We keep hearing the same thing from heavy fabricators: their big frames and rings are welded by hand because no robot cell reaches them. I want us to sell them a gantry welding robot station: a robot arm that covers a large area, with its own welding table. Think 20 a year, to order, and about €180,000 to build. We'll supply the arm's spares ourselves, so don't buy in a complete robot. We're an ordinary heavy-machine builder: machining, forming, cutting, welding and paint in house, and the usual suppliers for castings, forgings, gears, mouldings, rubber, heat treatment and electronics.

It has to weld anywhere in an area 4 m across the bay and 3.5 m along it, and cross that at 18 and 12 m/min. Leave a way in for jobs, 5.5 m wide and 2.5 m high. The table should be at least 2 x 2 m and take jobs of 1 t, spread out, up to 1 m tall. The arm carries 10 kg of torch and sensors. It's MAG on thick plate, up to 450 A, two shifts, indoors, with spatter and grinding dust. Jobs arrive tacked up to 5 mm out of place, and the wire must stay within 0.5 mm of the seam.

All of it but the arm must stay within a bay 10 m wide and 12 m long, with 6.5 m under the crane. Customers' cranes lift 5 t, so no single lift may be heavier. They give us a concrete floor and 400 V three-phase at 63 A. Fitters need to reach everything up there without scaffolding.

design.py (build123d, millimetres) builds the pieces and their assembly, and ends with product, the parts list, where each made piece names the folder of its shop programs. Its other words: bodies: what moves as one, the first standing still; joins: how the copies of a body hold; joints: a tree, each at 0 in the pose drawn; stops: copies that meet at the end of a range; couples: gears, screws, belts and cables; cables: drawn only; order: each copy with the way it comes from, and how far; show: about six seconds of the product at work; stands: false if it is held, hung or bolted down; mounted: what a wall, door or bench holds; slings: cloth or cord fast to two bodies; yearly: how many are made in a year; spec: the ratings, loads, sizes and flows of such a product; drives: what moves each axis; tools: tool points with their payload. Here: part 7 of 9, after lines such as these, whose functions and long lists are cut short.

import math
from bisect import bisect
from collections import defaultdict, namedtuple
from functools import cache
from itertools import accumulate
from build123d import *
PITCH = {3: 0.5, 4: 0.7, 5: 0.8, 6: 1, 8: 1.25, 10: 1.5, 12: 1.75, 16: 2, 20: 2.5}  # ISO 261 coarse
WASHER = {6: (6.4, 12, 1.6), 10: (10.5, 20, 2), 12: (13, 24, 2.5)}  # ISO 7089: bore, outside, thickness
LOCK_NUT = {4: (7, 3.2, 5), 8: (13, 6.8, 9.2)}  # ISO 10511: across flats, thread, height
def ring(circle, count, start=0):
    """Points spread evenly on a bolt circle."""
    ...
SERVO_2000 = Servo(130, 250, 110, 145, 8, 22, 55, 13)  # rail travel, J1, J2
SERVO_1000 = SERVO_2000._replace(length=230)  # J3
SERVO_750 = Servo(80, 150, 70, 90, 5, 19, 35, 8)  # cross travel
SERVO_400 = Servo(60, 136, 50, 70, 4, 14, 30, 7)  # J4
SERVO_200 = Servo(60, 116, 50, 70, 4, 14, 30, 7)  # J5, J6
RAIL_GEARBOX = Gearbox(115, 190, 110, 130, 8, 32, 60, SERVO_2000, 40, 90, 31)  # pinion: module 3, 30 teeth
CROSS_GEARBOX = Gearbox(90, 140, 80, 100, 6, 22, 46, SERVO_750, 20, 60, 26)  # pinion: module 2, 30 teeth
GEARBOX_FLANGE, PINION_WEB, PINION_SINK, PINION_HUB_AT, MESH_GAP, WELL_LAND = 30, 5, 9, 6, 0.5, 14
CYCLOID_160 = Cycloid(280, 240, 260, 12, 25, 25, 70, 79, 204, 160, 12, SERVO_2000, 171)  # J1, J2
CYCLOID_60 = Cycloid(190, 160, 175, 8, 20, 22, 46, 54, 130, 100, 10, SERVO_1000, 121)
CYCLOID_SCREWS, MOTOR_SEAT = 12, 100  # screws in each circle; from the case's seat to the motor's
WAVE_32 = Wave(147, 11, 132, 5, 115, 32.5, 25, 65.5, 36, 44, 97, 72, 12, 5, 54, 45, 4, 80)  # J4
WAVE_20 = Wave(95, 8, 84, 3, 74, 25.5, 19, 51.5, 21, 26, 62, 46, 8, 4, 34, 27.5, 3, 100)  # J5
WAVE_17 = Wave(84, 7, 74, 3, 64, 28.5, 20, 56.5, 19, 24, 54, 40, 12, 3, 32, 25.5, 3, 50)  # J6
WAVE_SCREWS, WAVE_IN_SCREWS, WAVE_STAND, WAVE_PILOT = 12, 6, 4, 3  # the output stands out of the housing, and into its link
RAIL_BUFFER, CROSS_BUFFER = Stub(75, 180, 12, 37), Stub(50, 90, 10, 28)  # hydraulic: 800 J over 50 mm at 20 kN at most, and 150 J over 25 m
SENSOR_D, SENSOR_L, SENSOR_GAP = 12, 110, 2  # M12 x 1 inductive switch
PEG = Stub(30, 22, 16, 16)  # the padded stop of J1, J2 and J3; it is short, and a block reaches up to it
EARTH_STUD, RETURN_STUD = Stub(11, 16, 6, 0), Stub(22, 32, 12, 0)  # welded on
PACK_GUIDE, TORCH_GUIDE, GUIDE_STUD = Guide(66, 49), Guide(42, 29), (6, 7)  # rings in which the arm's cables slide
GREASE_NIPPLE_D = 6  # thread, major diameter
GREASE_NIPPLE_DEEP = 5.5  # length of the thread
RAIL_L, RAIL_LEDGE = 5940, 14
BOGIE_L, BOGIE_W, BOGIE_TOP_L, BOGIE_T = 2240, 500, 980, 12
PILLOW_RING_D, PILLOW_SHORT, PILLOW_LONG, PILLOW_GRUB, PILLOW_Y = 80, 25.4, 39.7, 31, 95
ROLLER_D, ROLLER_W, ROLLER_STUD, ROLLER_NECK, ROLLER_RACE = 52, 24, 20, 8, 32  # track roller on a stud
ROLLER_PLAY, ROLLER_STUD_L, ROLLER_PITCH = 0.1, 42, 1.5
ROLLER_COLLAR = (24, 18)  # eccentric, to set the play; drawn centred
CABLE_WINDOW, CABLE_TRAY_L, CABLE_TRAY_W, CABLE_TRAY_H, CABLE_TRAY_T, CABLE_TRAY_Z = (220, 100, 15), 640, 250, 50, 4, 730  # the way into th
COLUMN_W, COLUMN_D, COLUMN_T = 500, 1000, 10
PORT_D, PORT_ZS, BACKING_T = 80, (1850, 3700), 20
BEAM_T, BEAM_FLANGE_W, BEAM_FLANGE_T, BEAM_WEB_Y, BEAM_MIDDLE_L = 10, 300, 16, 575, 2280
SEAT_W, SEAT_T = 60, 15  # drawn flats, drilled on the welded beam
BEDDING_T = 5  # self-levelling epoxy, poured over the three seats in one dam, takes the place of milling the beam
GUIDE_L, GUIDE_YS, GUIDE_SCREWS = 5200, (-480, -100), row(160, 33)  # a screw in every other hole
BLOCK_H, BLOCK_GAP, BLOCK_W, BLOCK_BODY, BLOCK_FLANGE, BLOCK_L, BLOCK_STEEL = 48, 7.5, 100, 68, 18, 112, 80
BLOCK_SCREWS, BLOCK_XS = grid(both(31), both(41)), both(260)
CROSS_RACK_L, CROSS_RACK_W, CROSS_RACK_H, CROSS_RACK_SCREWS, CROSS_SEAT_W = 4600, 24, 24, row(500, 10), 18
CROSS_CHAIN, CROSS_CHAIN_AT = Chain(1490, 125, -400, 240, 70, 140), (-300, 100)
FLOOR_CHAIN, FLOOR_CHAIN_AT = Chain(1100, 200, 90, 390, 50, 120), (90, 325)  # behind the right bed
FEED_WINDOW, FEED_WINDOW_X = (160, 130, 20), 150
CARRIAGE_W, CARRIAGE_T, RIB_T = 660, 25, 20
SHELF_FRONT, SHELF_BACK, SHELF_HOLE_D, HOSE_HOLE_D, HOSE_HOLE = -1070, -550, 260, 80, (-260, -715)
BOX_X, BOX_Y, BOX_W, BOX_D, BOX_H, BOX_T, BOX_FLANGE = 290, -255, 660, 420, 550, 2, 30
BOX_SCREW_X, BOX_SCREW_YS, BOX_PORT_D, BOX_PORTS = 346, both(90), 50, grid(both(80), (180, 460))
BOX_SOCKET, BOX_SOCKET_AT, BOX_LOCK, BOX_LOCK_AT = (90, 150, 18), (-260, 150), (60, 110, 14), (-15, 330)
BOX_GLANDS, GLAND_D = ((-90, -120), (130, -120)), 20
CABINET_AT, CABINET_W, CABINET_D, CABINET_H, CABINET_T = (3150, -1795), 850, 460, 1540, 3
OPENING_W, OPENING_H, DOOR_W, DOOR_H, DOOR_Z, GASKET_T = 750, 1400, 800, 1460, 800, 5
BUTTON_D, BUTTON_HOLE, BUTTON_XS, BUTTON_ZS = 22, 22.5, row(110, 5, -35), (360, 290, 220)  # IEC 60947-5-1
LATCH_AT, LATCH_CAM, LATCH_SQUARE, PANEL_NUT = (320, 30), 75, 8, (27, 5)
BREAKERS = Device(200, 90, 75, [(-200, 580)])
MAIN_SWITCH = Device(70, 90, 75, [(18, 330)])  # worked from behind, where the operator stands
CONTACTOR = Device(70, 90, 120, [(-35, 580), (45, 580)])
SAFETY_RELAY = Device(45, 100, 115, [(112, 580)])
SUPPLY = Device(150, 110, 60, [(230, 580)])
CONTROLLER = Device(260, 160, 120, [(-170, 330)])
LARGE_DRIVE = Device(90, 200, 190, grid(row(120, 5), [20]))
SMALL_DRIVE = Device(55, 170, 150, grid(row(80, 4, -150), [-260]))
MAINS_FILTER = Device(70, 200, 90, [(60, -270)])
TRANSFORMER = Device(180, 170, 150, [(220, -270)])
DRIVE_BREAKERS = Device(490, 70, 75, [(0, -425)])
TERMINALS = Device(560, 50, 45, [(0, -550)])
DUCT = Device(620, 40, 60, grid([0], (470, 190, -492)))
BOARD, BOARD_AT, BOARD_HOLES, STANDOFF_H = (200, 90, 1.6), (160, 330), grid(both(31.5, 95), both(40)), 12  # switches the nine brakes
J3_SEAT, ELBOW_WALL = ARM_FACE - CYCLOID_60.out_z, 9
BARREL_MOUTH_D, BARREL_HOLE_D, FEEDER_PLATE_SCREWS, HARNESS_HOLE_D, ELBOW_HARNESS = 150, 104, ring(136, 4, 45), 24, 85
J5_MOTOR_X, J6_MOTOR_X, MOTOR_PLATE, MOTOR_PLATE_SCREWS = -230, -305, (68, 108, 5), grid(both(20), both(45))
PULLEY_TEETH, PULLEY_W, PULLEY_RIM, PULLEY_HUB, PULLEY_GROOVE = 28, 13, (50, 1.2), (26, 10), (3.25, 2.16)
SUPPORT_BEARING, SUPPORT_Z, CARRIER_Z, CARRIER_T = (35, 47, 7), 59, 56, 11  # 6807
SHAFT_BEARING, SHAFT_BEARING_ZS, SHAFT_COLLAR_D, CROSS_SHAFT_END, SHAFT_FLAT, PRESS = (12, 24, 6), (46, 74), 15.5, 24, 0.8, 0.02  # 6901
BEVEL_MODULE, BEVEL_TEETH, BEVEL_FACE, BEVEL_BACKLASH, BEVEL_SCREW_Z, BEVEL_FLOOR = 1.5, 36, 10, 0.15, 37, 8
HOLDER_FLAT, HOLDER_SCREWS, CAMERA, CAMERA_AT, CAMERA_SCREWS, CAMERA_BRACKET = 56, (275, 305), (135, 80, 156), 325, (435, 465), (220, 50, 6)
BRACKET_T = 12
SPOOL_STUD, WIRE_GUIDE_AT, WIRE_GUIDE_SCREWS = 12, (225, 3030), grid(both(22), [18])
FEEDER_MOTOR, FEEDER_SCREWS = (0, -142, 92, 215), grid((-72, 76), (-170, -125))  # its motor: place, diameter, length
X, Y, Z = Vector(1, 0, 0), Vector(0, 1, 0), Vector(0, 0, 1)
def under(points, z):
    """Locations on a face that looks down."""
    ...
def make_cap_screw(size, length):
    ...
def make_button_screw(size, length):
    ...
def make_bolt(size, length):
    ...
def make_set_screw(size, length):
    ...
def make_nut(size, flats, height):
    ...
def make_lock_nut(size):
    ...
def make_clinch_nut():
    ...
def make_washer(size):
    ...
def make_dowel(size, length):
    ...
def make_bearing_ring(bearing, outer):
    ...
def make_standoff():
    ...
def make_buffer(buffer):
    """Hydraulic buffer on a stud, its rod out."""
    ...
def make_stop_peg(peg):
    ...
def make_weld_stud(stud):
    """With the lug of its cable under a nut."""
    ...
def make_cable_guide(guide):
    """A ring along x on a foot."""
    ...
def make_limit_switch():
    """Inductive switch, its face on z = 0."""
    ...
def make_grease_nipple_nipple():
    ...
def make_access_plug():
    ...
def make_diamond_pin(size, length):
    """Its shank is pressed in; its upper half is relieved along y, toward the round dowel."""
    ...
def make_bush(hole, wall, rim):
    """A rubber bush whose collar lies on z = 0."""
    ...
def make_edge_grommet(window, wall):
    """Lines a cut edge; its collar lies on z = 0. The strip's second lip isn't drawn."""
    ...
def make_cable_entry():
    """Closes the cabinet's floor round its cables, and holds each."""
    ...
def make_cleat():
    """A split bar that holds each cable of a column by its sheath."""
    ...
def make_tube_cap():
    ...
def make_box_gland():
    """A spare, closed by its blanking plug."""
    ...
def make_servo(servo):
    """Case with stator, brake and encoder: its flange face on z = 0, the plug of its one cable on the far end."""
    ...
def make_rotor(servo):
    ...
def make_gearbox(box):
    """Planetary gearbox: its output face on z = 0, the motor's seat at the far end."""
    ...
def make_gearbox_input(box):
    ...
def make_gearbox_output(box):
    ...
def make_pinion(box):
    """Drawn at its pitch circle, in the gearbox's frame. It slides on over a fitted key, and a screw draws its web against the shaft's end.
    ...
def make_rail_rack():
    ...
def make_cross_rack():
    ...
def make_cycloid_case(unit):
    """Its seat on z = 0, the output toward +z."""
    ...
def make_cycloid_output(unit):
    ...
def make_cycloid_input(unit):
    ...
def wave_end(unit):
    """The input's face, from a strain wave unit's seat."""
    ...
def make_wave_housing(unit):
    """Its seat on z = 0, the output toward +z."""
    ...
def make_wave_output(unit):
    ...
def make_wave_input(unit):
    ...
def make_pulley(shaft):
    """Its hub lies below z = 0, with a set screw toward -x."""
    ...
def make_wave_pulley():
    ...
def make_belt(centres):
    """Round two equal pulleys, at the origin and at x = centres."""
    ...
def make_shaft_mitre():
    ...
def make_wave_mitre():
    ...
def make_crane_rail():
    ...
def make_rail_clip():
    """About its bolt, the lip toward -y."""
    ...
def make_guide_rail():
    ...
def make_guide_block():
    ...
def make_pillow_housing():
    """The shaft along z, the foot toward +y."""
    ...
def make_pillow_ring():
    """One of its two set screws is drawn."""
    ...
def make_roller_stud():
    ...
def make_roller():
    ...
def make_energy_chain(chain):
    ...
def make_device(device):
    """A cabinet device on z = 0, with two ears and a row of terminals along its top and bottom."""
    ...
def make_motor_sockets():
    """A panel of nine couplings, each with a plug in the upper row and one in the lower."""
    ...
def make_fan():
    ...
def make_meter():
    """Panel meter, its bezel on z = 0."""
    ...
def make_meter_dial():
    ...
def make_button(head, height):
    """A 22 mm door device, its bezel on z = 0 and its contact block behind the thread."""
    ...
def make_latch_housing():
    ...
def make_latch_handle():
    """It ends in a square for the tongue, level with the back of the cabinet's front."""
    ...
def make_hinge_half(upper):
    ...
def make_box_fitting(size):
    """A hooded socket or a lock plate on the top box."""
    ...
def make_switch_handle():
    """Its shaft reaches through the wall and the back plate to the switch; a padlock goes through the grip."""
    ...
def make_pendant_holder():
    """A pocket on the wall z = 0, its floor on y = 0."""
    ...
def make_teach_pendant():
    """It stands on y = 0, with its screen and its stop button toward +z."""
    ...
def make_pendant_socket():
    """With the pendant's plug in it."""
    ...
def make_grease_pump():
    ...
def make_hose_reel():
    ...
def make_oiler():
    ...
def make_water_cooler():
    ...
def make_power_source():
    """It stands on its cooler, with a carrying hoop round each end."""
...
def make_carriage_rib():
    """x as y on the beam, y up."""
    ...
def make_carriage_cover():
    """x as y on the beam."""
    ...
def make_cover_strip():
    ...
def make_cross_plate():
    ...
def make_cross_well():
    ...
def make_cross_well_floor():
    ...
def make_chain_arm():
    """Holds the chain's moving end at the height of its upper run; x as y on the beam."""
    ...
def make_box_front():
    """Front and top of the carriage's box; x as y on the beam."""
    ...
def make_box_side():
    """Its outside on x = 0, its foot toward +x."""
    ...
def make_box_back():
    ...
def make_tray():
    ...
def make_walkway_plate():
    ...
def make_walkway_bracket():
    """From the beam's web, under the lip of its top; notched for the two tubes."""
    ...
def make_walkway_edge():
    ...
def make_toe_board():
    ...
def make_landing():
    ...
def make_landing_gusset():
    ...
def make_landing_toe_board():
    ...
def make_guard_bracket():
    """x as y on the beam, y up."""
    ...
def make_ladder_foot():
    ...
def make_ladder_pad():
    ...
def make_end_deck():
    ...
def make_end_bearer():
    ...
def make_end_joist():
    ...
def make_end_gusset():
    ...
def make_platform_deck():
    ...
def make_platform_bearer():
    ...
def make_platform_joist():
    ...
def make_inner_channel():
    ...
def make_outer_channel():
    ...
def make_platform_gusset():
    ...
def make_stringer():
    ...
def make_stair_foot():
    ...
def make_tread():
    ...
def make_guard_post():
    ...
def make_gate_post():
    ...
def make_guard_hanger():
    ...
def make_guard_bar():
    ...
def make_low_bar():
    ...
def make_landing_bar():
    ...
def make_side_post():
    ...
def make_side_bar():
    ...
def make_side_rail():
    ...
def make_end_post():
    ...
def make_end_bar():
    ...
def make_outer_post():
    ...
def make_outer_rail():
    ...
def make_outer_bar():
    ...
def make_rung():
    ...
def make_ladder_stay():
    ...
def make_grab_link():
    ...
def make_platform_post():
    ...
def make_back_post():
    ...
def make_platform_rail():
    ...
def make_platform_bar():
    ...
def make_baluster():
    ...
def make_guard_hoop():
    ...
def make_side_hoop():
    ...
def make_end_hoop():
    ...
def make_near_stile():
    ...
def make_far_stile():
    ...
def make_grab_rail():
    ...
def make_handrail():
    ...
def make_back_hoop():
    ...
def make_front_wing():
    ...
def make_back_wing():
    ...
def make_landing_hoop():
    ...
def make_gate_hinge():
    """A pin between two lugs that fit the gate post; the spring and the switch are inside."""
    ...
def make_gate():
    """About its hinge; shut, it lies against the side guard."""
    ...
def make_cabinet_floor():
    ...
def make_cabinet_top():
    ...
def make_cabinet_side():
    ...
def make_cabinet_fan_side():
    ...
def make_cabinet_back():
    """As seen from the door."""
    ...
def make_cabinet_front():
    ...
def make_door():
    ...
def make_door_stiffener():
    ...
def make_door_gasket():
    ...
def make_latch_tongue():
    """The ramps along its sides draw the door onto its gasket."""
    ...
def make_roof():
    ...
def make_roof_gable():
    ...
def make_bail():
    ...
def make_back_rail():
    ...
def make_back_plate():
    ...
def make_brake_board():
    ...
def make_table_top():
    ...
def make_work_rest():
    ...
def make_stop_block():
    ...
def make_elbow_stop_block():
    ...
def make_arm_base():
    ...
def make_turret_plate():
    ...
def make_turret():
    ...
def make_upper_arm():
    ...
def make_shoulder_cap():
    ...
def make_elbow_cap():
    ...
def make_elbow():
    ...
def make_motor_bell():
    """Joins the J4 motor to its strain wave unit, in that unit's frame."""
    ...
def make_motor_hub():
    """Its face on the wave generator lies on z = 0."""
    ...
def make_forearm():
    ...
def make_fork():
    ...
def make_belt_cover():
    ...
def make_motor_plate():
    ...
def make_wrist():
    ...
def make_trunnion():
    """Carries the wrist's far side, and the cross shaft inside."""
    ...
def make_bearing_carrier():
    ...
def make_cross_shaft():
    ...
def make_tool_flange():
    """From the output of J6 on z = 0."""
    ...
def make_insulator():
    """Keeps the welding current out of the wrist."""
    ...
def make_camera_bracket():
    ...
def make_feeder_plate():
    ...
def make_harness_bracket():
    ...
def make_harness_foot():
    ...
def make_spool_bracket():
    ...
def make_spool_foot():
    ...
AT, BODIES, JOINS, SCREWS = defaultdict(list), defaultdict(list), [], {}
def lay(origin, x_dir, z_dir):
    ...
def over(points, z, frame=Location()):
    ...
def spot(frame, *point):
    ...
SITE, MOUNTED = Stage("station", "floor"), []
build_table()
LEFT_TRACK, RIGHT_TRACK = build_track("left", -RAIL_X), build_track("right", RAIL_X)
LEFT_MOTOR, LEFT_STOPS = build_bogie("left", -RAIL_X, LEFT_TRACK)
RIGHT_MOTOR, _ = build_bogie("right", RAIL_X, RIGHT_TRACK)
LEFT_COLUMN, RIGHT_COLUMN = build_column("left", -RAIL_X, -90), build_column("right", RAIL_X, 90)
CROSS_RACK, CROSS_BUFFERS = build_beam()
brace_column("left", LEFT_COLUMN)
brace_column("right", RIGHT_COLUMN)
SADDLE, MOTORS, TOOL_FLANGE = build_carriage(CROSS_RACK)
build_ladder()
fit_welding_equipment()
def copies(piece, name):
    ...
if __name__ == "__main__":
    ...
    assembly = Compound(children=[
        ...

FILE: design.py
        *copies(make_weld_stud(RETURN_STUD), "Return stud"),  # Return stud
        *copies(make_table_top(), "Table top"),  # Table top
        *copies(make_work_rest(), "Work rest"),  # Work rest
        *copies(make_workpiece(), "Workpiece"),  # Workpiece
        *copies(make_bed_foot(), "Bed foot"),  # Bed foot
        *copies(make_bed_web(), "Bed web"),  # Bed web
        *copies(make_bed_rib(), "Bed rib"),  # Bed rib
        *copies(make_bed_nose(), "Bed nose"),  # Bed nose
        *copies(make_bed_top(), "Bed top"),  # Bed top
        *copies(make_sole_plate(), "Sole plate"),  # Sole plate
        *copies(make_rack_seat(), "Rack seat"),  # Rack seat
        *copies(make_rail_cam(), "Rail cam"),  # Rail cam
        *copies(make_crane_rail(), "Crane rail"),  # Crane rail
        *copies(make_rail_clip(), "Rail clip"),  # Rail clip
        *copies(make_bolt(16, 45), "Bolt M16x45"),  # Bolt M16x45
        *copies(make_rail_rack(), "Rail rack"),  # Rail rack
        *copies(make_cap_screw(8, 35), "Cap screw M8x35"),  # Cap screw M8x35
        *copies(make_chain_trough(), "Chain trough"),  # Chain trough
        *copies(make_bogie_deck(), "Bogie deck"),  # Bogie deck
        *copies(make_bogie_side(), "Bogie side"),  # Bogie side
        *copies(make_guide_yoke(), "Guide yoke"),  # Guide yoke
        *copies(make_bulkhead(), "Bulkhead"),  # Bulkhead
        *copies(make_grease_nipple_nipple(), "Grease nipple"),  # Grease nipple
        *copies(make_drive_bearer(), "Drive bearer"),  # Drive bearer
        *copies(make_roller_plate(), "Roller plate"),  # Roller plate
        *copies(make_bogie_end(), "Bogie end"),  # Bogie end
        *copies(make_bogie_rear_slope(), "Bogie rear slope"),  # Bogie rear slope
        *copies(make_bogie_slope(), "Bogie slope"),  # Bogie slope
        *copies(make_bogie_flange(), "Bogie flange"),  # Bogie flange
        *copies(make_bogie_gusset(), "Bogie gusset"),  # Bogie gusset
        *copies(make_scraper(), "Scraper"),  # Scraper
        *copies(make_button_screw(6, 20), "Button screw M6x20"),  # Button screw M6x20
        *copies(make_axle(), "Axle"),  # Axle
        *copies(make_wheel(), "Wheel"),  # Wheel
        *copies(make_pillow_housing(), "Pillow block"),  # Pillow block
        *copies(make_pillow_ring(), "Pillow block ring"),  # Pillow block ring
        *copies(make_set_screw(10, 10), "Set screw M10x10"),  # Set screw M10x10
        *copies(make_roller_stud(), "Track roller stud"),  # Track roller stud
        *copies(make_roller(), "Track roller"),  # Track roller
        *copies(make_nut(ROLLER_STUD, 30, 10), "Roller nut"),  # Roller nut
        *copies(make_nut(20, 30, 18), "Nut M20"),  # Nut M20
        *copies(make_drive_plate(), "Drive plate"),  # Drive plate
        *copies(make_rail_well(), "Rail well"),  # Rail well
        *copies(make_rail_well_floor(), "Rail well floor"),  # Rail well floor
        *copies(make_buffer_lug(), "Buffer lug"),  # Buffer lug
        *copies(make_buffer(RAIL_BUFFER), "Rail buffer"),  # Rail buffer
        *copies(make_limit_switch(), "Limit switch"),  # Limit switch
        *copies(make_nut(12, 18, 6), "Switch nut"),  # Switch nut
        *copies(make_gearbox(RAIL_GEARBOX), "Rail gearbox"),  # Rail gearbox
        *copies(make_gearbox_input(RAIL_GEARBOX), "Rail gearbox input"),  # Rail gearbox input
        *copies(make_gearbox_output(RAIL_GEARBOX), "Rail gearbox output"),  # Rail gearbox output
        *copies(make_cap_screw(8, 30), "Cap screw M8x30"),  # Cap screw M8x30
        *copies(make_servo(SERVO_2000), "Servo 2 kW"),  # Servo 2 kW
        *copies(make_rotor(SERVO_2000), "Servo rotor 2 kW"),  # Servo rotor 2 kW
        *copies(make_cap_screw(8, 25), "Cap screw M8x25"),  # Cap screw M8x25
        *copies(make_pinion(RAIL_GEARBOX), "Rail pinion"),  # Rail pinion
        *copies(make_cap_screw(8, 20), "Cap screw M8x20"),  # Cap screw M8x20
        *copies(make_bolt(16, 40), "Bolt M16x40"),  # Bolt M16x40
        *copies(make_hatch(), "Hatch"),  # Hatch
        *copies(make_button_screw(6, 12), "Button screw M6x12"),  # Button screw M6x12
        *copies(make_stop_foot(), "Stop foot"),  # Stop foot
        *copies(make_end_stop(), "End stop"),  # End stop
        *copies(make_tow_arm(), "Tow arm"),  # Tow arm
        *copies(make_tow_foot(), "Tow foot"),  # Tow foot
        *copies(make_bogie_cable_end(), "Bogie cable end"),  # Bogie cable end
        *copies(make_cable_tray(), "Cable tray"),  # Cable tray
        *copies(make_edge_grommet(CABLE_WINDOW, BOGIE_T), "Bogie grommet"),  # Bogie grommet
        *copies(make_column_foot(), "Column foot"),  # Column foot
        *copies(make_column_inner_wall(), "Column inner wall"),  # Column inner wall
        *copies(make_brace_backing(), "Brace backing"),  # Brace backing
        *copies(make_column_face(), "Column face"),  # Column face
        *copies(make_column_rear_face(), "Column rear face"),  # Column rear face
        *copies(make_column_diaphragm(), "Column diaphragm"),  # Column diaphragm
        *copies(make_column_outer_wall(), "Column outer wall"),  # Column outer wall
        *copies(make_column_head(), "Column head"),  # Column head
        *copies(make_column_gusset(), "Column gusset"),  # Column gusset
        *copies(make_cleaner_pad(), "Cleaner pad"),  # Cleaner pad
        *copies(make_bush(PORT_D, COLUMN_T, 20), "Port bush"),  # Port bush
        *copies(make_bolt(20, 80), "Bolt M20x80"),  # Bolt M20x80
        *copies(make_bolt(20, 50), "Bolt M20x50"),  # Bolt M20x50
        *copies(make_beam_top_middle(), "Beam top middle"),  # Beam top middle
        *copies(make_beam_top(), "Beam top"),  # Beam top
        *copies(make_beam_diaphragm(), "Beam diaphragm"),  # Beam diaphragm
        *copies(make_cable_deck(), "Cable deck"),  # Cable deck
        *copies(make_cleat(), "Cable cleat"),  # Cable cleat
        *copies(make_cap_screw(8, 45), "Cap screw M8x45"),  # Cap screw M8x45
        *copies(make_cap_screw(6, 35), "Cap screw M6x35"),  # Cap screw M6x35
        *copies(make_beam_web(), "Beam web"),  # Beam web
        *copies(make_soffit(), "Soffit"),  # Soffit
        *copies(make_beam_flange(), "Beam flange"),  # Beam flange
        *copies(make_beam_end(), "Beam end"),  # Beam end
        *copies(make_beam_pad(), "Beam pad"),  # Beam pad
        *copies(make_end_rib(), "End rib"),  # End rib
        *copies(make_end_lid(), "End lid"),  # End lid
        *copies(make_guide_seat(), "Guide seat"),  # Guide seat
        *copies(make_cross_rack_seat(), "Cross rack seat"),  # Cross rack seat
        *copies(make_cross_cam(), "Cross cam"),  # Cross cam
        *copies(make_guide_bedding(), "Guide bedding"),  # Guide bedding
        *copies(make_rack_bedding(), "Rack bedding"),  # Rack bedding
        *copies(make_cross_stop(), "Cross stop"),  # Cross stop
        *copies(make_cross_rack(), "Cross rack"),  # Cross rack
        *copies(make_guide_rail(), "Guide rail"),  # Guide rail
        *copies(make_guide_block(), "Guide block"),  # Guide block
        *copies(make_buffer(CROSS_BUFFER), "Cross buffer"),  # Cross buffer
        *copies(make_edge_grommet(FEED_WINDOW, BEAM_T), "Beam grommet"),  # Beam grommet
        *copies(make_bolt(20, 45), "Bolt M20x45"),  # Bolt M20x45
        *copies(make_brace(), "Brace"),  # Brace
        *copies(make_brace_foot(), "Brace foot"),  # Brace foot
        *copies(make_brace_head(), "Brace head"),  # Brace head
        *copies(make_bolt(16, 30), "Bolt M16x30"),  # Bolt M16x30
        *copies(make_shelf(), "Shelf"),  # Shelf
        *copies(make_apron(), "Apron"),  # Apron
        *copies(make_carriage_rib(), "Carriage rib"),  # Carriage rib
        *copies(make_saddle(), "Saddle"),  # Saddle
        *copies(make_slot_sill(), "Slot sill"),  # Slot sill
        *copies(make_slot_cover(), "Slot cover"),  # Slot cover
        *copies(make_chain_arm(), "Chain arm"),  # Chain arm
        *copies(make_washer(6), "Washer M6"),  # Washer M6
        *copies(make_cap_screw(6, 12), "Cap screw M6x12"),  # Cap screw M6x12
        *copies(make_edge_grommet(HOSE_HOLE_D, CARRIAGE_T), "Shelf grommet"),  # Shelf grommet
        *copies(make_arm_base(), "Arm base"),  # Arm base
        *copies(make_stop_peg(PEG), "Stop peg"),  # Stop peg
        *copies(make_stop_block(), "Stop block"),  # Stop block
        *copies(make_elbow_stop_block(), "Elbow stop block"),  # Elbow stop block
        *copies(make_set_screw(6, 8), "Set screw M6x8"),  # Set screw M6x8
        *copies(make_cycloid_case(CYCLOID_160), "Reducer 240 case"),  # Reducer 240 case
        *copies(make_cycloid_input(CYCLOID_160), "Reducer 240 input"),  # Reducer 240 input
        *copies(make_cycloid_output(CYCLOID_160), "Reducer 240 output"),  # Reducer 240 output
        *copies(make_cap_screw(12, 40), "Cap screw M12x40"),  # Cap screw M12x40
        *copies(make_turret(), "Turret"),  # Turret
        *copies(make_dowel(10, 30), "Dowel 10x30"),  # Dowel 10x30
        *copies(make_diamond_pin(10, 30), "Diamond pin 10x30"),  # Diamond pin 10x30
        *copies(make_turret_plate(), "Turret plate"),  # Turret plate
        *copies(make_cap_screw(12, 35), "Cap screw M12x35"),  # Cap screw M12x35
        *copies(make_cap_screw(12, 45), "Cap screw M12x45"),  # Cap screw M12x45
        *copies(make_upper_arm(), "Upper arm"),  # Upper arm
        *copies(make_cable_guide(PACK_GUIDE), "Pack guide"),  # Pack guide
        *copies(make_washer(12), "Washer M12"),  # Washer M12
        *copies(make_shoulder_cap(), "Shoulder cap"),  # Shoulder cap
        *copies(make_button_screw(5, 10), "Button screw M5x10"),  # Button screw M5x10
        *copies(make_elbow(), "Elbow"),  # Elbow
        *copies(make_bush(HARNESS_HOLE_D, ELBOW_WALL, 2.5), "Arm grommet"),  # Arm grommet
        *copies(make_cycloid_case(CYCLOID_60), "Reducer 160 case"),  # Reducer 160 case
        *copies(make_cycloid_input(CYCLOID_60), "Reducer 160 input"),  # Reducer 160 input
        *copies(make_cycloid_output(CYCLOID_60), "Reducer 160 output"),  # Reducer 160 output
        *copies(make_servo(SERVO_1000), "Servo 1 kW"),  # Servo 1 kW
        *copies(make_rotor(SERVO_1000), "Servo rotor 1 kW"),  # Servo rotor 1 kW
        *copies(make_wave_housing(WAVE_32), "Wave 32 housing"),  # Wave 32 housing
        *copies(make_wave_input(WAVE_32), "Wave 32 input"),  # Wave 32 input
        *copies(make_wave_output(WAVE_32), "Wave 32 output"),  # Wave 32 output
        *copies(make_motor_hub(), "Motor hub"),  # Motor hub
        *copies(make_cap_screw(4, 12), "Cap screw M4x12"),  # Cap screw M4x12
        *copies(make_motor_bell(), "Motor bell"),  # Motor bell
        *copies(make_servo(SERVO_400), "Servo 400 W"),  # Servo 400 W
        *copies(make_rotor(SERVO_400), "Servo rotor 400 W"),  # Servo rotor 400 W
        *copies(make_cap_screw(4, 16), "Cap screw M4x16"),  # Cap screw M4x16
        *copies(make_cap_screw(5, 30), "Cap screw M5x30"),  # Cap screw M5x30
        *copies(make_washer(10), "Washer M10"),  # Washer M10
        *copies(make_cap_screw(10, 35), "Cap screw M10x35"),  # Cap screw M10x35
        *copies(make_elbow_cap(), "Elbow cap"),  # Elbow cap
        *copies(make_forearm(), "Forearm"),  # Forearm
        *copies(make_cable_guide(TORCH_GUIDE), "Torch guide"),  # Torch guide
        *copies(make_cap_screw(5, 20), "Cap screw M5x20"),  # Cap screw M5x20
        *copies(make_dowel(6, 20), "Dowel 6x20"),  # Dowel 6x20
        *copies(make_diamond_pin(6, 20), "Diamond pin 6x20"),  # Diamond pin 6x20
        *copies(make_fork(), "Fork"),  # Fork
        *copies(make_access_plug(), "Access plug"),  # Access plug
        *copies(make_wrist(), "Wrist"),  # Wrist
        *copies(make_wave_housing(WAVE_20), "Wave 20 housing"),  # Wave 20 housing
        *copies(make_wave_input(WAVE_20), "Wave 20 input"),  # Wave 20 input
        *copies(make_wave_output(WAVE_20), "Wave 20 output"),  # Wave 20 output
        *copies(make_cap_screw(3, 14), "Cap screw M3x14"),  # Cap screw M3x14
        *copies(make_wave_pulley(), "Wave pulley"),  # Wave pulley
        *copies(make_cap_screw(3, 12), "Cap screw M3x12"),  # Cap screw M3x12
        *copies(make_trunnion(), "Trunnion"),  # Trunnion
        *copies(make_bearing_ring(SHAFT_BEARING, True), "Shaft bearing outer"),  # Shaft bearing outer
        *copies(make_bearing_ring(SHAFT_BEARING, False), "Shaft bearing inner"),  # Shaft bearing inner
        *copies(make_cross_shaft(), "Cross shaft"),  # Cross shaft
        *copies(make_shaft_mitre(), "Shaft mitre"),  # Shaft mitre
        *copies(make_set_screw(4, 6), "Set screw M4x6"),  # Set screw M4x6
        *copies(make_bearing_carrier(), "Bearing carrier"),  # Bearing carrier
        *copies(make_bearing_ring(SUPPORT_BEARING, True), "Support bearing outer"),  # Support bearing outer
        *copies(make_bearing_ring(SUPPORT_BEARING, False), "Support bearing inner"),  # Support bearing inner
        *copies(make_cap_screw(3, 16), "Cap screw M3x16"),  # Cap screw M3x16
        *copies(make_pulley(SHAFT_BEARING[0]), "Shaft pulley"),  # Shaft pulley
        *copies(make_wave_housing(WAVE_17), "Wave 17 housing"),  # Wave 17 housing
        *copies(make_wave_input(WAVE_17), "Wave 17 input"),  # Wave 17 input
        *copies(make_wave_output(WAVE_17), "Wave 17 output"),  # Wave 17 output
        *copies(make_wave_mitre(), "Wave mitre"),  # Wave mitre
        *copies(make_motor_plate(), "Motor plate"),  # Motor plate
        *copies(make_servo(SERVO_200), "Servo 200 W"),  # Servo 200 W
        *copies(make_rotor(SERVO_200), "Servo rotor 200 W"),  # Servo rotor 200 W
        *copies(make_pulley(SERVO_200.shaft), "Motor pulley"),  # Motor pulley
        *copies(make_cap_screw(4, 14), "Cap screw M4x14"),  # Cap screw M4x14
        *copies(make_belt(-J5_MOTOR_X), "J5 belt"),  # J5 belt
        *copies(make_belt_cover(), "Belt cover"),  # Belt cover
        *copies(make_button_screw(4, 12), "Button screw M4x12"),  # Button screw M4x12
        *copies(make_belt(-J6_MOTOR_X), "J6 belt"),  # J6 belt
        *copies(make_tool_flange(), "Tool flange"),  # Tool flange
        *copies(make_dowel(6, 16), "Dowel 6x16"),  # Dowel 6x16
        *copies(make_insulator(), "Insulator"),  # Insulator
        *copies(make_cap_screw(6, 16), "Cap screw M6x16"),  # Cap screw M6x16
        *copies(make_collision_mount(), "Collision mount"),  # Collision mount
        *copies(make_torch_holder(), "Torch holder"),  # Torch holder
        *copies(make_torch_collar(), "Torch collar"),  # Torch collar
        *copies(make_torch_neck(), "Torch neck"),  # Torch neck
        *copies(make_torch_nozzle(), "Torch nozzle"),  # Torch nozzle
        *copies(make_camera_bracket(), "Camera bracket"),  # Camera bracket
        *copies(make_seam_camera(), "Seam camera"),  # Seam camera
        *copies(make_button_screw(6, 16), "Button screw M6x16"),  # Button screw M6x16
        *copies(make_feeder_plate(), "Feeder plate"),  # Feeder plate
        *copies(make_wire_feeder(), "Wire feeder"),  # Wire feeder
        *copies(make_harness_foot(), "Harness foot"),  # Harness foot
        *copies(make_harness_bracket(), "Harness bracket"),  # Harness bracket
        *copies(make_spool_foot(), "Spool foot"),  # Spool foot
        *copies(make_spool_bracket(), "Spool bracket"),  # Spool bracket
        *copies(make_spool_hub(), "Spool hub"),  # Spool hub
        *copies(make_wire_spool(), "Wire spool"),  # Wire spool
        *copies(make_conduit_holder(), "Conduit holder"),  # Conduit holder
        *copies(make_cap_screw(16, 50), "Cap screw M16x50"),  # Cap screw M16x50
        *copies(make_bolt(16, 50), "Bolt M16x50"),  # Bolt M16x50
        *copies(make_motor_sockets(), "Motor sockets"),  # Motor sockets
        *copies(make_cap_screw(10, 70), "Cap screw M10x70"),  # Cap screw M10x70
        *copies(make_cross_well_floor(), "Cross well floor"),  # Cross well floor
        *copies(make_cross_well(), "Cross well"),  # Cross well
        *copies(make_cross_plate(), "Cross plate"),  # Cross plate
        *copies(make_gearbox(CROSS_GEARBOX), "Cross gearbox"),  # Cross gearbox
        *copies(make_gearbox_input(CROSS_GEARBOX), "Cross gearbox input"),  # Cross gearbox input
        *copies(make_gearbox_output(CROSS_GEARBOX), "Cross gearbox output"),  # Cross gearbox output
        *copies(make_cap_screw(6, 20), "Cap screw M6x20"),  # Cap screw M6x20
        *copies(make_servo(SERVO_750), "Servo 750 W"),  # Servo 750 W
        *copies(make_rotor(SERVO_750), "Servo rotor 750 W"),  # Servo rotor 750 W
        *copies(make_cap_screw(5, 16), "Cap screw M5x16"),  # Cap screw M5x16
        *copies(make_pinion(CROSS_GEARBOX), "Cross pinion"),  # Cross pinion
        *copies(make_carriage_cover(), "Carriage cover"),  # Carriage cover
        *copies(make_cover_strip(), "Cover strip"),  # Cover strip
        *copies(make_button_screw(5, 12), "Button screw M5x12"),  # Button screw M5x12
        *copies(make_device(TERMINALS), "Terminals"),  # Terminals
        *copies(make_box_front(), "Box front"),  # Box front
        *copies(make_box_back(), "Box back"),  # Box back
        *copies(make_box_side(), "Box side"),  # Box side
        *copies(make_bush(BOX_PORT_D, BOX_T, 18), "Box grommet"),  # Box grommet
        *copies(make_bush(BOX_PORT_D, BOX_T, 8), "Large box grommet"),  # Large box grommet
        *copies(make_clinch_nut(), "Clinch nut"),  # Clinch nut
        *copies(make_weld_stud(EARTH_STUD), "Earth stud"),  # Earth stud
        *copies(make_box_fitting(BOX_SOCKET), "Box socket"),  # Box socket
        *copies(make_lock_nut(4), "Lock nut M4"),  # Lock nut M4
        *copies(make_box_fitting(BOX_LOCK), "Box lock"),  # Box lock
        *copies(make_box_gland(), "Box gland"),  # Box gland
        *copies(make_nut(GLAND_D, *PANEL_NUT), "Gland nut"),  # Gland nut
        *copies(make_button_screw(6, 10), "Button screw M6x10"),  # Button screw M6x10
        *copies(make_tray(), "Tray"),  # Tray
        *copies(make_grease_pump(), "Grease pump"),  # Grease pump
        *copies(make_hose_reel(), "Hose reel"),  # Hose reel
        *copies(make_oiler(), "Oiler"),  # Oiler
        *copies(make_walkway_bracket(), "Walkway bracket"),  # Walkway bracket
        *copies(make_walkway_edge(), "Walkway edge"),  # Walkway edge
        *copies(make_walkway_plate(), "Walkway plate"),  # Walkway plate
        *copies(make_toe_board(), "Toe board"),  # Toe board
        *copies(make_landing(), "Landing"),  # Landing
        *copies(make_landing_gusset(), "Landing gusset"),  # Landing gusset
        *copies(make_landing_toe_board(), "Landing toe board"),  # Landing toe board
        *copies(make_landing_bar(), "Landing bar"),  # Landing bar
        *copies(make_landing_hoop(), "Landing hoop"),  # Landing hoop
        *copies(make_guard_bracket(), "Guard bracket"),  # Guard bracket
        *copies(make_gate_hinge(), "Gate hinge"),  # Gate hinge
        *copies(make_gate(), "Gate"),  # Gate
        *copies(make_ladder_pad(), "Ladder pad"),  # Ladder pad
        *copies(make_ladder_foot(), "Ladder foot"),  # Ladder foot
        *copies(make_cap_screw(10, 20), "Cap screw M10x20"),  # Cap screw M10x20
        *copies(make_welder_plinth(), "Welder plinth"),  # Welder plinth
        *copies(make_end_bearer(), "End bearer"),  # End bearer
        *copies(make_end_joist(), "End joist"),  # End joist
        *copies(make_end_deck(), "End deck"),  # End deck
        *copies(make_end_gusset(), "End gusset"),  # End gusset
        *copies(make_guard_post(), "Guard post"),  # Guard post
        *copies(make_low_bar(), "Low bar"),  # Low bar
        *copies(make_guard_hanger(), "Guard hanger"),  # Guard hanger
        *copies(make_guard_bar(), "Guard bar"),  # Guard bar
        *copies(make_guard_hoop(), "Guard hoop"),  # Guard hoop
        *copies(make_side_bar(), "Side bar"),  # Side bar
        *copies(make_gate_post(), "Gate post"),  # Gate post
        *copies(make_tube_cap(), "Tube cap"),  # Tube cap
        *copies(make_side_post(), "Side post"),  # Side post
        *copies(make_side_rail(), "Side rail"),  # Side rail
        *copies(make_side_hoop(), "Side hoop"),  # Side hoop
        *copies(make_end_post(), "End post"),  # End post
        *copies(make_end_bar(), "End bar"),  # End bar
        *copies(make_end_hoop(), "End hoop"),  # End hoop
        *copies(make_outer_post(), "Outer post"),  # Outer post
        *copies(make_outer_bar(), "Outer bar"),  # Outer bar
        *copies(make_outer_rail(), "Outer rail"),  # Outer rail
        *copies(make_near_stile(), "Near stile"),  # Near stile
        *copies(make_rung(), "Rung"),  # Rung
        *copies(make_far_stile(), "Far stile"),  # Far stile
        *copies(make_grab_link(), "Grab link"),  # Grab link
        *copies(make_grab_rail(), "Grab rail"),  # Grab rail
        *copies(make_ladder_stay(), "Ladder stay"),  # Ladder stay
        *copies(make_inner_channel(), "Inner channel"),  # Inner channel
        *copies(make_outer_channel(), "Outer channel"),  # Outer channel
        *copies(make_platform_bearer(), "Platform bearer"),  # Platform bearer
        *copies(make_platform_joist(), "Platform joist"),  # Platform joist
        *copies(make_platform_gusset(), "Platform gusset"),  # Platform gusset
        *copies(make_platform_deck(), "Platform deck"),  # Platform deck
        *copies(make_cabinet_floor(), "Cabinet floor"),  # Cabinet floor
        *copies(make_cabinet_fan_side(), "Cabinet fan side"),  # Cabinet fan side
        *copies(make_cabinet_side(), "Cabinet side"),  # Cabinet side
        *copies(make_back_rail(), "Back rail"),  # Back rail
        *copies(make_cabinet_top(), "Cabinet top"),  # Cabinet top
        *copies(make_cabinet_front(), "Cabinet front"),  # Cabinet front
        *copies(make_hinge_half(False), "Hinge lower half"),  # Hinge lower half
        *copies(make_door(), "Door"),  # Door
        *copies(make_hinge_half(True), "Hinge upper half"),  # Hinge upper half
        *copies(make_door_stiffener(), "Door stiffener"),  # Door stiffener
        *copies(make_door_gasket(), "Door gasket"),  # Door gasket
        *copies(make_meter(), "Meter"),  # Meter
        *copies(make_meter_dial(), "Meter dial"),  # Meter dial
        *copies(make_button_screw(3, 12), "Button screw M3x12"),  # Button screw M3x12
        *copies(make_button(40, 30), "Emergency stop"),  # Emergency stop
        *copies(make_button(28, 20), "Pilot lamp"),  # Pilot lamp
        *copies(make_button(26, 16), "Push button"),  # Push button
        *copies(make_latch_housing(), "Latch housing"),  # Latch housing
        *copies(make_latch_handle(), "Latch handle"),  # Latch handle
        *copies(make_nut(BUTTON_D, *PANEL_NUT), "Panel nut"),  # Panel nut
        *copies(make_roof(), "Roof"),  # Roof
        *copies(make_roof_gable(), "Roof gable"),  # Roof gable
        *copies(make_bail(), "Bail"),  # Bail
        *copies(make_latch_tongue(), "Latch tongue"),  # Latch tongue
        *copies(make_fan(), "Fan"),  # Fan
        *copies(make_cap_screw(4, 50), "Cap screw M4x50"),  # Cap screw M4x50
        *copies(make_lock_nut(8), "Lock nut M8"),  # Lock nut M8
        *copies(make_cable_entry(), "Cable entry"),  # Cable entry
        *copies(make_cabinet_back(), "Cabinet back"),  # Cabinet back
        *copies(make_back_plate(), "Back plate"),  # Back plate
        *copies(make_standoff(), "Standoff"),  # Standoff
        *copies(make_brake_board(), "Brake board"),  # Brake board
        *copies(make_button_screw(3, 6), "Button screw M3x6"),  # Button screw M3x6
        *copies(make_device(BREAKERS), "Breakers"),  # Breakers
        *copies(make_device(MAIN_SWITCH), "Main switch"),  # Main switch
        *copies(make_device(DRIVE_BREAKERS), "Drive breakers"),  # Drive breakers
        *copies(make_switch_handle(), "Switch handle"),  # Switch handle
        *copies(make_pendant_holder(), "Pendant holder"),  # Pendant holder
        *copies(make_teach_pendant(), "Teach pendant"),  # Teach pendant
        *copies(make_pendant_socket(), "Pendant socket"),  # Pendant socket
        *copies(make_button_screw(4, 10), "Button screw M4x10"),  # Button screw M4x10
        *copies(make_device(CONTACTOR), "Contactor"),  # Contactor
        *copies(make_device(SAFETY_RELAY), "Safety relay"),  # Safety relay
        *copies(make_device(SUPPLY), "Power supply"),  # Power supply
        *copies(make_device(CONTROLLER), "Controller"),  # Controller
        *copies(make_device(LARGE_DRIVE), "Large drive"),  # Large drive
        *copies(make_device(SMALL_DRIVE), "Small drive"),  # Small drive
        *copies(make_device(MAINS_FILTER), "Mains filter"),  # Mains filter
        *copies(make_device(TRANSFORMER), "Transformer"),  # Transformer
        *copies(make_device(DUCT), "Wiring duct"),  # Wiring duct
        *copies(make_button_screw(5, 8), "Button screw M5x8"),  # Button screw M5x8
        *copies(make_stringer(), "Stringer"),  # Stringer
        *copies(make_tread(), "Tread"),  # Tread
        *copies(make_stair_foot(), "Stair foot"),  # Stair foot
        *copies(make_handrail(), "Handrail"),  # Handrail
        *copies(make_baluster(), "Baluster"),  # Baluster
        *copies(make_front_wing(), "Front wing"),  # Front wing
        *copies(make_platform_post(), "Platform post"),  # Platform post

        *copies(make_platform_bar(), "Platform bar"),  # Platform bar
        *copies(make_platform_rail(), "Platform rail"),  # Platform rail
        *copies(make_back_post(), "Back post"),  # Back post
        *copies(make_back_hoop(), "Back hoop"),  # Back hoop
        *copies(make_back_wing(), "Back wing"),  # Back wing
        *copies(make_water_cooler(), "Water cooler"),  # Water cooler
        *copies(make_power_source(), "Power source"),  # Power source
        *copies(make_power_source_trim(), "Power source trim"),  # Power source trim
        *copies(make_power_source_panel(), "Power source panel"),  # Power source panel
        *copies(make_cap_screw(8, 14), "Cap screw M8x14"),  # Cap screw M8x14
        *copies(make_cleaner_stand(), "Cleaner stand"),  # Cleaner stand
        *copies(make_cleaner_cylinders(), "Cleaner cylinders"),  # Cleaner cylinders
        *copies(make_cleaner_bowl(), "Cleaner bowl"),  # Cleaner bowl
        *copies(make_energy_chain(FLOOR_CHAIN), "Floor chain"),  # Floor chain
        *copies(make_energy_chain(CROSS_CHAIN), "Cross chain"),  # Cross chain
    ])


# ======== The product
STEEL, RED, GREY, DARK, BLACK = "mild steel S235", "#c8191e paint", "#8b8e91 paint", "#4b4f54 paint", "#18181a paint"
ARM_RED, PALE, ORANGE, BRIGHT = "#cf1a2a paint", "#b4b7b5 paint", "#f08a1c paint", "bare steel"


def made(material, finish, names):
    return {name: {"folder": name.lower().replace(" ", "_"), "material": material, "finish": finish} for name in names.split(", ")}


def bought(title, finish, grams, material="steel", **more):
    return {"bought": title, "finish": finish, "material": material, "grams": grams, **more}


def threads(size, places, depth, male=False, pitch=None):
    """Threads that run down from each place."""
    return [{"male": male, "d": size, "pitch": pitch or PITCH[size], "from": spot(place, 0, 0, 0), "to": spot(place, 0, 0, -depth)} for place in places]


def servo_pieces(title, servo, torque, grams):
    name = f"AC servo motor {title}, 400 V, {torque} N m, {servo.frame} flange, with brake and absolute encoder"
    return {f"Servo {title}": bought(name, BLACK, 0.75 * grams), f"Servo rotor {title}": bought(name, BRIGHT, 0.25 * grams)}


def rack_drive_pieces(kind, box, module, torque, grams, rack_grams):
    name = f"planetary gearbox {box.size}, {box.ratio} to 1, {torque} N m, {3 * torque} in an emergency stop, with clamp hub and taper roller output bearings"
    servo, end = box.servo, box.reach - PINION_SINK - PINION_WEB
    rack_name = f"straight rack and pinion set, module {module}, {box.pinion // module} teeth"
    return {f"{kind} gearbox": bought(name, BLACK, 0.6 * grams, threads=threads(box.screw, over(ring(box.circle, 4, 45), 0), 2 * box.screw)
                                      + threads(servo.screw, under(ring(servo.circle, 4, 45), -box.length), 2.5 * servo.screw)),
            f"{kind} gearbox input": bought(name, BRIGHT, 0.1 * grams),
            f"{kind} gearbox output": bought(name, BRIGHT, 0.3 * grams, threads=threads(8, [Pos(0, 0, end)], 19)),
            f"{kind} pinion": bought(rack_name, "blackened steel", grams / 6), f"{kind} rack": bought(rack_name, "blackened steel", rack_grams)}


def cycloid_pieces(unit, size, grams):
    """A closed unit, greased for life; its filling and vent plugs aren't drawn."""
    name, piece = f"cycloidal reducer size {size}, {unit.ratio} to 1, with main bearings and seal", f"Reducer {unit.pilot}"
    return {f"{piece} case": bought(name, "blackened steel", 0.4 * grams), f"{piece} input": bought(name, BRIGHT, 0.04 * grams),
            f"{piece} output": bought(name, BRIGHT, 0.56 * grams, threads=threads(unit.out_screw, over(ring(unit.out_circle, CYCLOID_SCREWS), unit.out_z), 2 * unit.out_screw))}


def wave_pieces(unit, size, torque, grams):
    name, piece = f"hollow-shaft strain wave gearbox with crossed rollers, size {size}, ratio {unit.ratio}, {torque} N m", f"Wave {size}"
    return {f"{piece} housing": bought(name, BRIGHT, grams[0]),
            f"{piece} output": bought(name, BRIGHT, grams[1], threads=threads(unit.out_screw, over(ring(unit.out_circle, unit.out_count), unit.out_z), 2 * unit.out_screw)),
            f"{piece} input": bought(name, BRIGHT, grams[2], threads=threads(unit.in_screw, under(ring(unit.in_circle, WAVE_IN_SCREWS), wave_end(unit)), unit.in_screw + 2.5))}


def hub_thread(z, bore_d):
    return threads(4, [lay((-PULLEY_HUB[0] / 2, 0, z), Y, -X)], (PULLEY_HUB[0] - bore_d) / 2)


TORCH = "robot welding torch 500 A, water cooled, with collision mount"
WELDER = "MAG welding power source 500 A, 400 V, on its water cooler"
CLEANER = "torch cleaning station, pneumatic, with 24 V valves"
GUIDE = f"profile rail and carriage 35, flanged, {GUIDE_L} long, 49.5 kN"
PILLOW = "plummer bearing unit for a 60 mm shaft, cast foot, 52 kN"
SAFETY_GATE = "self-closing ladder gate for welding on, with torque spring hinge and two-channel safety switch, 24 V"
ROLLER = "track roller 52 x 24 on an M20 x 1.5 stud with eccentric collar"
DOOR_THREAD = threads(BUTTON_D, [Pos()], 14, True, 1.5)

PIECES = {
    **made(STEEL, RED, "Bed foot, Bed web, Bed top, Bed rib, Bed nose, Rack seat, Rail cam, Bogie side, Bogie end, Bogie cable end, Bogie slope, Bogie rear slope, Hatch, "
                       "Bogie deck, Bogie flange, Bogie gusset, Bulkhead, Cable tray, Guide yoke, Roller plate, Drive bearer, Tow arm, Tow foot, Column foot, Column inner wall, Column outer wall, "
                       "Column face, Column rear face, Column diaphragm, "
                       "Column head, Column gusset, Brace backing, Cleaner pad, Brace, Brace foot, Brace head, Beam top, Beam top middle, Beam web, Beam flange, Beam diaphragm, "
                       "Soffit, Beam end, Beam pad, End rib, End lid, Guide seat, Cross rack seat, Cross stop, Welder plinth, Walkway bracket, Inner channel, "
                       "End stop, Stop foot, Walkway edge, Saddle, Slot cover, Slot sill, Apron, Shelf, Carriage rib, Chain arm, Cross cam, "
                       "Cable deck, Landing gusset, Ladder pad"),
    **made(STEEL, "#de2a22 paint", "Carriage cover, Box front, Box side, Box back"),
    **made(STEEL, GREY, "Walkway plate, Toe board, Landing, Platform deck, Stringer, Stair foot, Tread, Guard hoop, Guard post, Gate post, Guard hanger, Guard bar, Low bar, "
                        "Side hoop, Side rail, Side post, Side bar, End hoop, End post, End bar, Outer post, Outer rail, Outer bar, Near stile, Far stile, Grab rail, Rung, "
                        "Ladder stay, Grab link, Handrail, Baluster, Front wing, Back wing, Back hoop, Back post, Platform post, Platform rail, Platform bar, "
                        "Landing toe board, Landing bar, Landing hoop, Guard bracket, Ladder foot, Stop plate"),
    **made(STEEL, DARK, "End deck, End bearer, End joist, End gusset, Platform bearer, Platform joist, Chain trough, Table leg, Table foot, Table long rail, "
                        "Table short rail, Table joist"),
    **made(STEEL, BLACK, "Sole plate, Outer channel, Platform gusset, Drive plate, Rail well, Rail well floor, Buffer lug, Cross plate, Cross well, Cross well floor, Harness bracket, Harness foot, "
                         "Spool bracket, Spool foot, Feeder plate, Camera bracket, Stop block, Elbow stop block"),
    **made(STEEL, PALE, "Cabinet floor, Cabinet top, Cabinet side, Cabinet fan side, Cabinet back, Cabinet front, Door, Door stiffener, Roof, Roof gable, Bail, Back rail"),
    **made(STEEL, "zinc steel", "Back plate, Latch tongue, Cover strip, Motor plate"),
    **made(STEEL, ORANGE, "Tray"),
    **made(STEEL, "#6d665c steel", "Table top, Work rest"),
    **made("rubber NBR", "black rubber", "Scraper"),
    **made("foam", "black rubber", "Door gasket"),
    **made("alloy steel 42CrMo4", BRIGHT, "Wheel"),
    **made("steel C45", BRIGHT, "Axle, Trunnion, Cross shaft, Motor hub, Tool flange"),
    **made("steel C45", ARM_RED, "Turret plate"),
    **made("cast iron", ARM_RED, "Arm base, Turret"),
    **made("aluminium A356", ARM_RED, "Upper arm, Elbow, Forearm, Fork, Wrist"),
    **made("aluminium 5052-H32", ARM_RED, "Shoulder cap, Elbow cap"),
    **made("aluminium 6061-T6", ARM_RED, "Belt cover"),
    **made("aluminium 6061-T6", "aluminium", "Motor bell, Bearing carrier"),
    **made("phenolic laminate", "#a3251f plastic", "Insulator"),
    **made("FR4", "green", "Brake board"),

    **{name: {"bought": standard} for name, standard in SCREWS.items()},  # all but the covers' go in with medium thread lock
    "Nut M20": {"bought": "ISO4032 M20"},
    "Roller nut": {"bought": "ISO4035 M20x1.5"},
    **{f"Washer M{size}": {"bought": f"ISO7089 M{size}"} for size in WASHER},
    **{f"Lock nut M{size}": {"bought": f"ISO10511 M{size}"} for size in LOCK_NUT},
    "Clinch nut": {"bought": "CLINCH M6"},
    "Switch nut": {"bought": "ISO4035 M12x1"},
    "Standoff": {"bought": f"STANDOFF M3x{STANDOFF_H}"},
    **{f"Dowel {size}": {"bought": f"ISO2338 {size}"} for size in ("6x16", "6x20", "10x30")},
    **{f"Shaft bearing {part}": {"bought": "BEARING 6901"} for part in ("inner", "outer")},
    **{f"Support bearing {part}": bought("thin ball bearing 6807-2RS, 35 x 47 x 7", BRIGHT, 14) for part in ("inner", "outer")},
    "Panel nut": bought("panel nut M22 x 1.5", "black plastic", 3, "PA6", threads=threads(BUTTON_D, [Pos(0, 0, PANEL_NUT[1])], PANEL_NUT[1], pitch=1.5)),
    "Gland nut": bought("lock nut M20 x 1.5", "nickel", 8, "brass", threads=threads(GLAND_D, [Pos(0, 0, PANEL_NUT[1])], PANEL_NUT[1], pitch=1.5)),
    "Box gland": bought("cable gland M20 x 1.5, long, with blanking plug", "nickel", 70, "brass", threads=threads(GLAND_D, [Pos()], 8, True, 1.5)),
    "Access plug": bought("rubber blanking plug 15", "black rubber", 2, "rubber"),
    **{f"Diamond pin {size}": bought(f"hardened diamond locating pin {size}", BRIGHT, grams) for size, grams in (("6x20", 4), ("10x30", 15))},
    "Tube cap": bought("rubber end plug for 42 mm tube", "black rubber", 15, "rubber"),
    "Box grommet": bought("rubber cable bush for a 50 mm hole, bore 14", "black rubber", 20, "rubber"),
    "Large box grommet": bought("rubber cable bush for a 50 mm hole, bore 34", "black rubber", 14, "rubber"),
    "Arm grommet": bought("rubber cable bush for a 24 mm hole", "black rubber", 3, "rubber"),
    **{f"{name} grommet": bought("rubber edge grommet strip, cut to length", "black rubber", 40, "rubber") for name in ("Bogie", "Beam", "Shelf")},
    "Cable entry": bought("split rubber cable entry with cord grips, 200 x 120", "black rubber", 400, "rubber"),
    "Cable cleat": bought("split multi-cable cleat, 400 long", "black plastic", 500, "PA6"),
    **{name: bought(f"rubber ring guide for cables, bore {guide.bore}, on an M6 stud", "black rubber", grams, "rubber", threads=threads(GUIDE_STUD[0], [Pos()], GUIDE_STUD[1], True))
       for name, guide, grams in (("Pack guide", PACK_GUIDE, 40), ("Torch guide", TORCH_GUIDE, 25))},
    "Earth stud": bought("weld stud M6 with nut and earth lug", BRIGHT, 8, STEEL),
    "Return stud": bought("weld stud M12 with nut and 185 mm2 lug", BRIGHT, 70, STEEL),
    "Port bush": bought("rubber cable bush for an 80 mm hole", "black rubber", 90, "rubber"),
    **{name: bought(f"{title} {stub.d} x {stub.height} on an M{stub.stud} stud", finish, grams, material, threads=threads(stub.stud, [Pos()], stub.stud_length, True))
       for name, title, stub, finish, grams, material in (
           ("Rail buffer", "hydraulic buffer for 800 J, 50 mm stroke, 20 kN at most,", RAIL_BUFFER, "blackened steel", 3400, "steel"),
           ("Cross buffer", "hydraulic buffer for 150 J, 25 mm stroke, 12 kN at most,", CROSS_BUFFER, "blackened steel", 800, "steel"),
           ("Stop peg", "padded stop pin", PEG, "blackened steel", 130, "steel"))},
    "Limit switch": bought("inductive limit switch M12 x 1, flush, range 4 mm, 24 V, normally closed", "nickel", 60, "brass", threads=threads(SENSOR_D, [Pos(0, 0, SENSOR_L)], SENSOR_L, True, 1)),

    "Crane rail": bought("crane rail 38 kg/m, straightened, top and sides of its head milled to 0.05", "#6a5558 steel", 38.7 * RAIL_L),
    "Rail clip": bought("bolted rail clip, M16", "blackened steel", 800),
    "Guide rail": bought(GUIDE, BRIGHT, 6.3 * GUIDE_L),
    **{f"{name} bedding": bought("self-levelling epoxy resin for machine beds, poured", "grey plastic", 0.0016 * length * width * BEDDING_T, "epoxy resin")
       for name, length, width in (("Guide", GUIDE_L, SEAT_W), ("Rack", CROSS_RACK_L, CROSS_SEAT_W))},
    "Guide block": bought(GUIDE, BRIGHT, 1560, threads=threads(10, over(BLOCK_SCREWS, BLOCK_H), BLOCK_FLANGE)),
    "Pillow block": bought(PILLOW, DARK, 3200, "cast iron"),
    "Pillow block ring": bought(PILLOW, BRIGHT, 1500, threads=threads(10, [lay((0, -PILLOW_RING_D / 2, PILLOW_GRUB), X, -Y)], 10)),
    "Track roller stud": bought(ROLLER, "blackened steel", 240,
                                threads=threads(ROLLER_STUD, [Pos(0, 0, -ROLLER_COLLAR[1])], ROLLER_STUD_L - ROLLER_COLLAR[1], True, ROLLER_PITCH)),
    "Track roller": bought(ROLLER, BRIGHT, 240),
    "Grease nipple": bought("grease nipple M6, DIN 71412 A, straight", "zinc steel", 3.1, "zinc steel", threads=threads(GREASE_NIPPLE_D, [Pos()], GREASE_NIPPLE_DEEP, True)),
    "Cross chain": bought("energy chain 70 x 140, bend radius 125", "black plastic", 4500, "PA6"),
    "Floor chain": bought("energy chain 50 x 120, bend radius 200", "black plastic", 3000, "PA6"),

    **servo_pieces("2 kW", SERVO_2000, 10, 11500), **servo_pieces("1 kW", SERVO_1000, 4.8, 8400), **servo_pieces("750 W", SERVO_750, 2.4, 3400),
    **servo_pieces("400 W", SERVO_400, 1.3, 1700), **servo_pieces("200 W", SERVO_200, 0.64, 1300),
    **rack_drive_pieces("Rail", RAIL_GEARBOX, 3, 260, 11000, 25000), **rack_drive_pieces("Cross", CROSS_GEARBOX, 2, 140, 4600, 19000),
    **cycloid_pieces(CYCLOID_160, 160, 26400), **cycloid_pieces(CYCLOID_60, 60, 8900),
    **wave_pieces(WAVE_32, 32, 118, (3060, 900, 400)), **wave_pieces(WAVE_20, 20, 40, (938, 276, 120)), **wave_pieces(WAVE_17, 17, 16, (680, 200, 120)),
    "Motor pulley": bought("timing pulley HTD 5M, 28 teeth, 9 mm belt, bore 14, keyway", "aluminium", 55, "aluminium", threads=hub_thread(-PULLEY_HUB[1] / 2, 14)),
    "Shaft pulley": bought("timing pulley HTD 5M, 28 teeth, 9 mm belt, one flange, bore 12", "aluminium", 58, "aluminium", threads=hub_thread(-PULLEY_HUB[1] / 2, 12)),
    "Wave pulley": bought("timing pulley HTD 5M, 28 teeth, 9 mm belt, one flange, without bore, for face mounting", "aluminium", 40, "aluminium"),
    "J5 belt": bought("timing belt round-tooth 5 mm, 9 wide, endless, 600 long, 120 teeth", "black rubber", 18, "rubber", flexible=True),
    "J6 belt": bought("timing belt round-tooth 5 mm, 9 wide, endless, 750 long, 150 teeth", "black rubber", 23, "rubber", flexible=True),
    "Shaft mitre": bought("hardened mitre gear, module 1.5, 36 teeth, bore 12", "blackened steel", 160, threads=hub_thread(BEVEL_SCREW_Z, 12)),
    "Wave mitre": bought("hardened mitre gear, module 1.5, 36 teeth, without bore, for face mounting", "blackened steel", 300),

    "Collision mount": bought(TORCH, "aluminium", 2200, "aluminium"),
    "Torch holder": bought(TORCH, "black plastic", 1000, "aluminium", threads=threads(6, [lay((HOLDER_FLAT, 0, z), Y, X) for z in HOLDER_SCREWS], 14)),
    "Torch collar": bought(TORCH, ARM_RED, 300, "aluminium"),
    "Torch neck": bought(TORCH, "stainless steel", 1100, "stainless steel"),
    "Torch nozzle": bought(TORCH, "chrome", 130, "copper"),
    "Seam camera": bought("laser seam tracking camera, 24 V 10 W", BLACK, 1100, "aluminium",
                          threads=threads(6, [lay((HOLDER_FLAT + CAMERA_BRACKET[2], 0, z), Y, -X) for z in CAMERA_SCREWS], 14)),
    "Wire feeder": bought("four-roll robot wire feeder, 42 V 120 W", BLACK, 6500, "aluminium", threads=threads(6, over(FEEDER_SCREWS, 0), 14)),
    "Spool hub": bought("spool hub with drag brake and a 300 mm spool of welding wire", BLACK, 900, threads=threads(SPOOL_STUD, [Pos()], BRACKET_T, True)),
    "Wire spool": bought("spool hub with drag brake and a 300 mm spool of welding wire", "#d8501c plastic", 15500),
    "Conduit holder": bought("wire conduit holder", BLACK, 250, "aluminium"),
    "Water cooler": bought(WELDER, BLACK, 38000), "Power source": bought(WELDER, "#3a3c42 paint", 72000),
    "Power source trim": bought(WELDER, ORANGE, 600, "ABS"), "Power source panel": bought(WELDER, "white plastic", 500, "ABS"),
    "Cleaner stand": bought(CLEANER, BLACK, 16000), "Cleaner cylinders": bought(CLEANER, "aluminium", 11000, "aluminium"),
    "Cleaner bowl": bought(CLEANER, "white plastic", 700, "PP"),
    "Grease pump": bought("central lubrication pump, 24 V 30 W", "aluminium", 4200, "aluminium"),
    "Hose reel": bought("air hose reel, 10 m", "black plastic", 4500, "PP"),
    "Oiler": bought("drip oiler for rack and pinion, 1.5 l", "#f08a1c plastic", 1700, "HDPE"),
    "Box socket": bought("hooded service socket, 16 poles", "aluminium", 350, "aluminium"),
    "Box lock": bought("lockable isolator switch, 400 V 16 A", "black plastic", 150, "PA6"),
    "Workpiece": bought("workpiece: ring tacked on its base plate", "#3d3530 steel", 43000, prop=True),

    "Hinge lower half": bought("lift-off cabinet hinge for welding, 16 x 80", PALE, 74, STEEL),
    "Hinge upper half": bought("lift-off cabinet hinge for welding, 16 x 80", PALE, 47, STEEL),
    "Latch housing": bought("quarter-turn cabinet latch with handle, key lock and detents", "black plastic", 90, "zinc", threads=threads(BUTTON_D, [Pos()], 10, True, 1.5)),
    "Latch handle": bought("quarter-turn cabinet latch with handle, key lock and detents", "black plastic", 120, "zinc",
                           threads=threads(5, under([(0, 0)], 0.2 - 3 * CABINET_T - GASKET_T), 12)),
    "Meter": bought("panel meter 144, 400 V or 600 A", "black plastic", 450, "ABS"), "Meter dial": bought("panel meter 144, 400 V or 600 A", "#c9cbcc plastic", 30, "ABS"),
    "Emergency stop": bought("emergency stop button 22 mm, two channels, 24 V", "#8c1410 plastic", 70, "PA6", threads=DOOR_THREAD),
    **{f"Stop station {part}": bought("emergency stop station 68 x 68, 40 mm head, 2 NC", f"{colour} plastic", grams, material)
       for part, colour, grams, material in (("base", "grey", 71, "abs"), ("lid", "yellow", 40, "abs"), ("collar", "black", 14, "pa6"), ("head", "red", 14, "pa6"))},
    "Entry bush": bought("rubber membrane bush with cord grip for a 20 mm hole, IP67", "black rubber", 3, "rubber"),
    "Column bush": bought("rubber cable bush for a 24 mm hole in a 10 mm wall", "black rubber", 3, "rubber"),
    "Gate hinge": bought(SAFETY_GATE, GREY, 1700, STEEL), "Gate": bought(SAFETY_GATE, GREY, 6200, STEEL),
    "Pilot lamp": bought("pilot lamp 22 mm, 24 V LED", "#5a1210 plastic", 25, "PC", threads=DOOR_THREAD),
    "Push button": bought("push button 22 mm, 24 V", "#2a1414 plastic", 40, "PA6", threads=DOOR_THREAD),
    "Fan": bought("filter fan 120 x 38, 24 V 7 W", "black plastic", 300, "PBT-GF30"),
    "Main switch": bought("main switch 400 V 63 A, for an extension shaft", "white plastic", 400, "PA6"),
    "Switch handle": bought("padlockable red handle with shaft for a main switch", "#c01818 plastic", 150, "PA6"),
    "Breakers": bought("circuit breakers 400 V: 40 A, 32 A, 4 A, 16 A with 30 mA residual current trip; 24 V 10 A", "white plastic", 1600, "PA6"),
    "Drive breakers": bought("nine circuit breakers 400 V on a busbar, five of 16 A and four of 6 A", "white plastic", 3300, "PA6"),
    "Teach pendant": bought("teach pendant with emergency stop and three-position enabling switch, 24 V", "#2b2d30 plastic", 1300, "ABS"),
    "Pendant holder": bought("wall pocket for a teach pendant", "black plastic", 350, "ABS"),
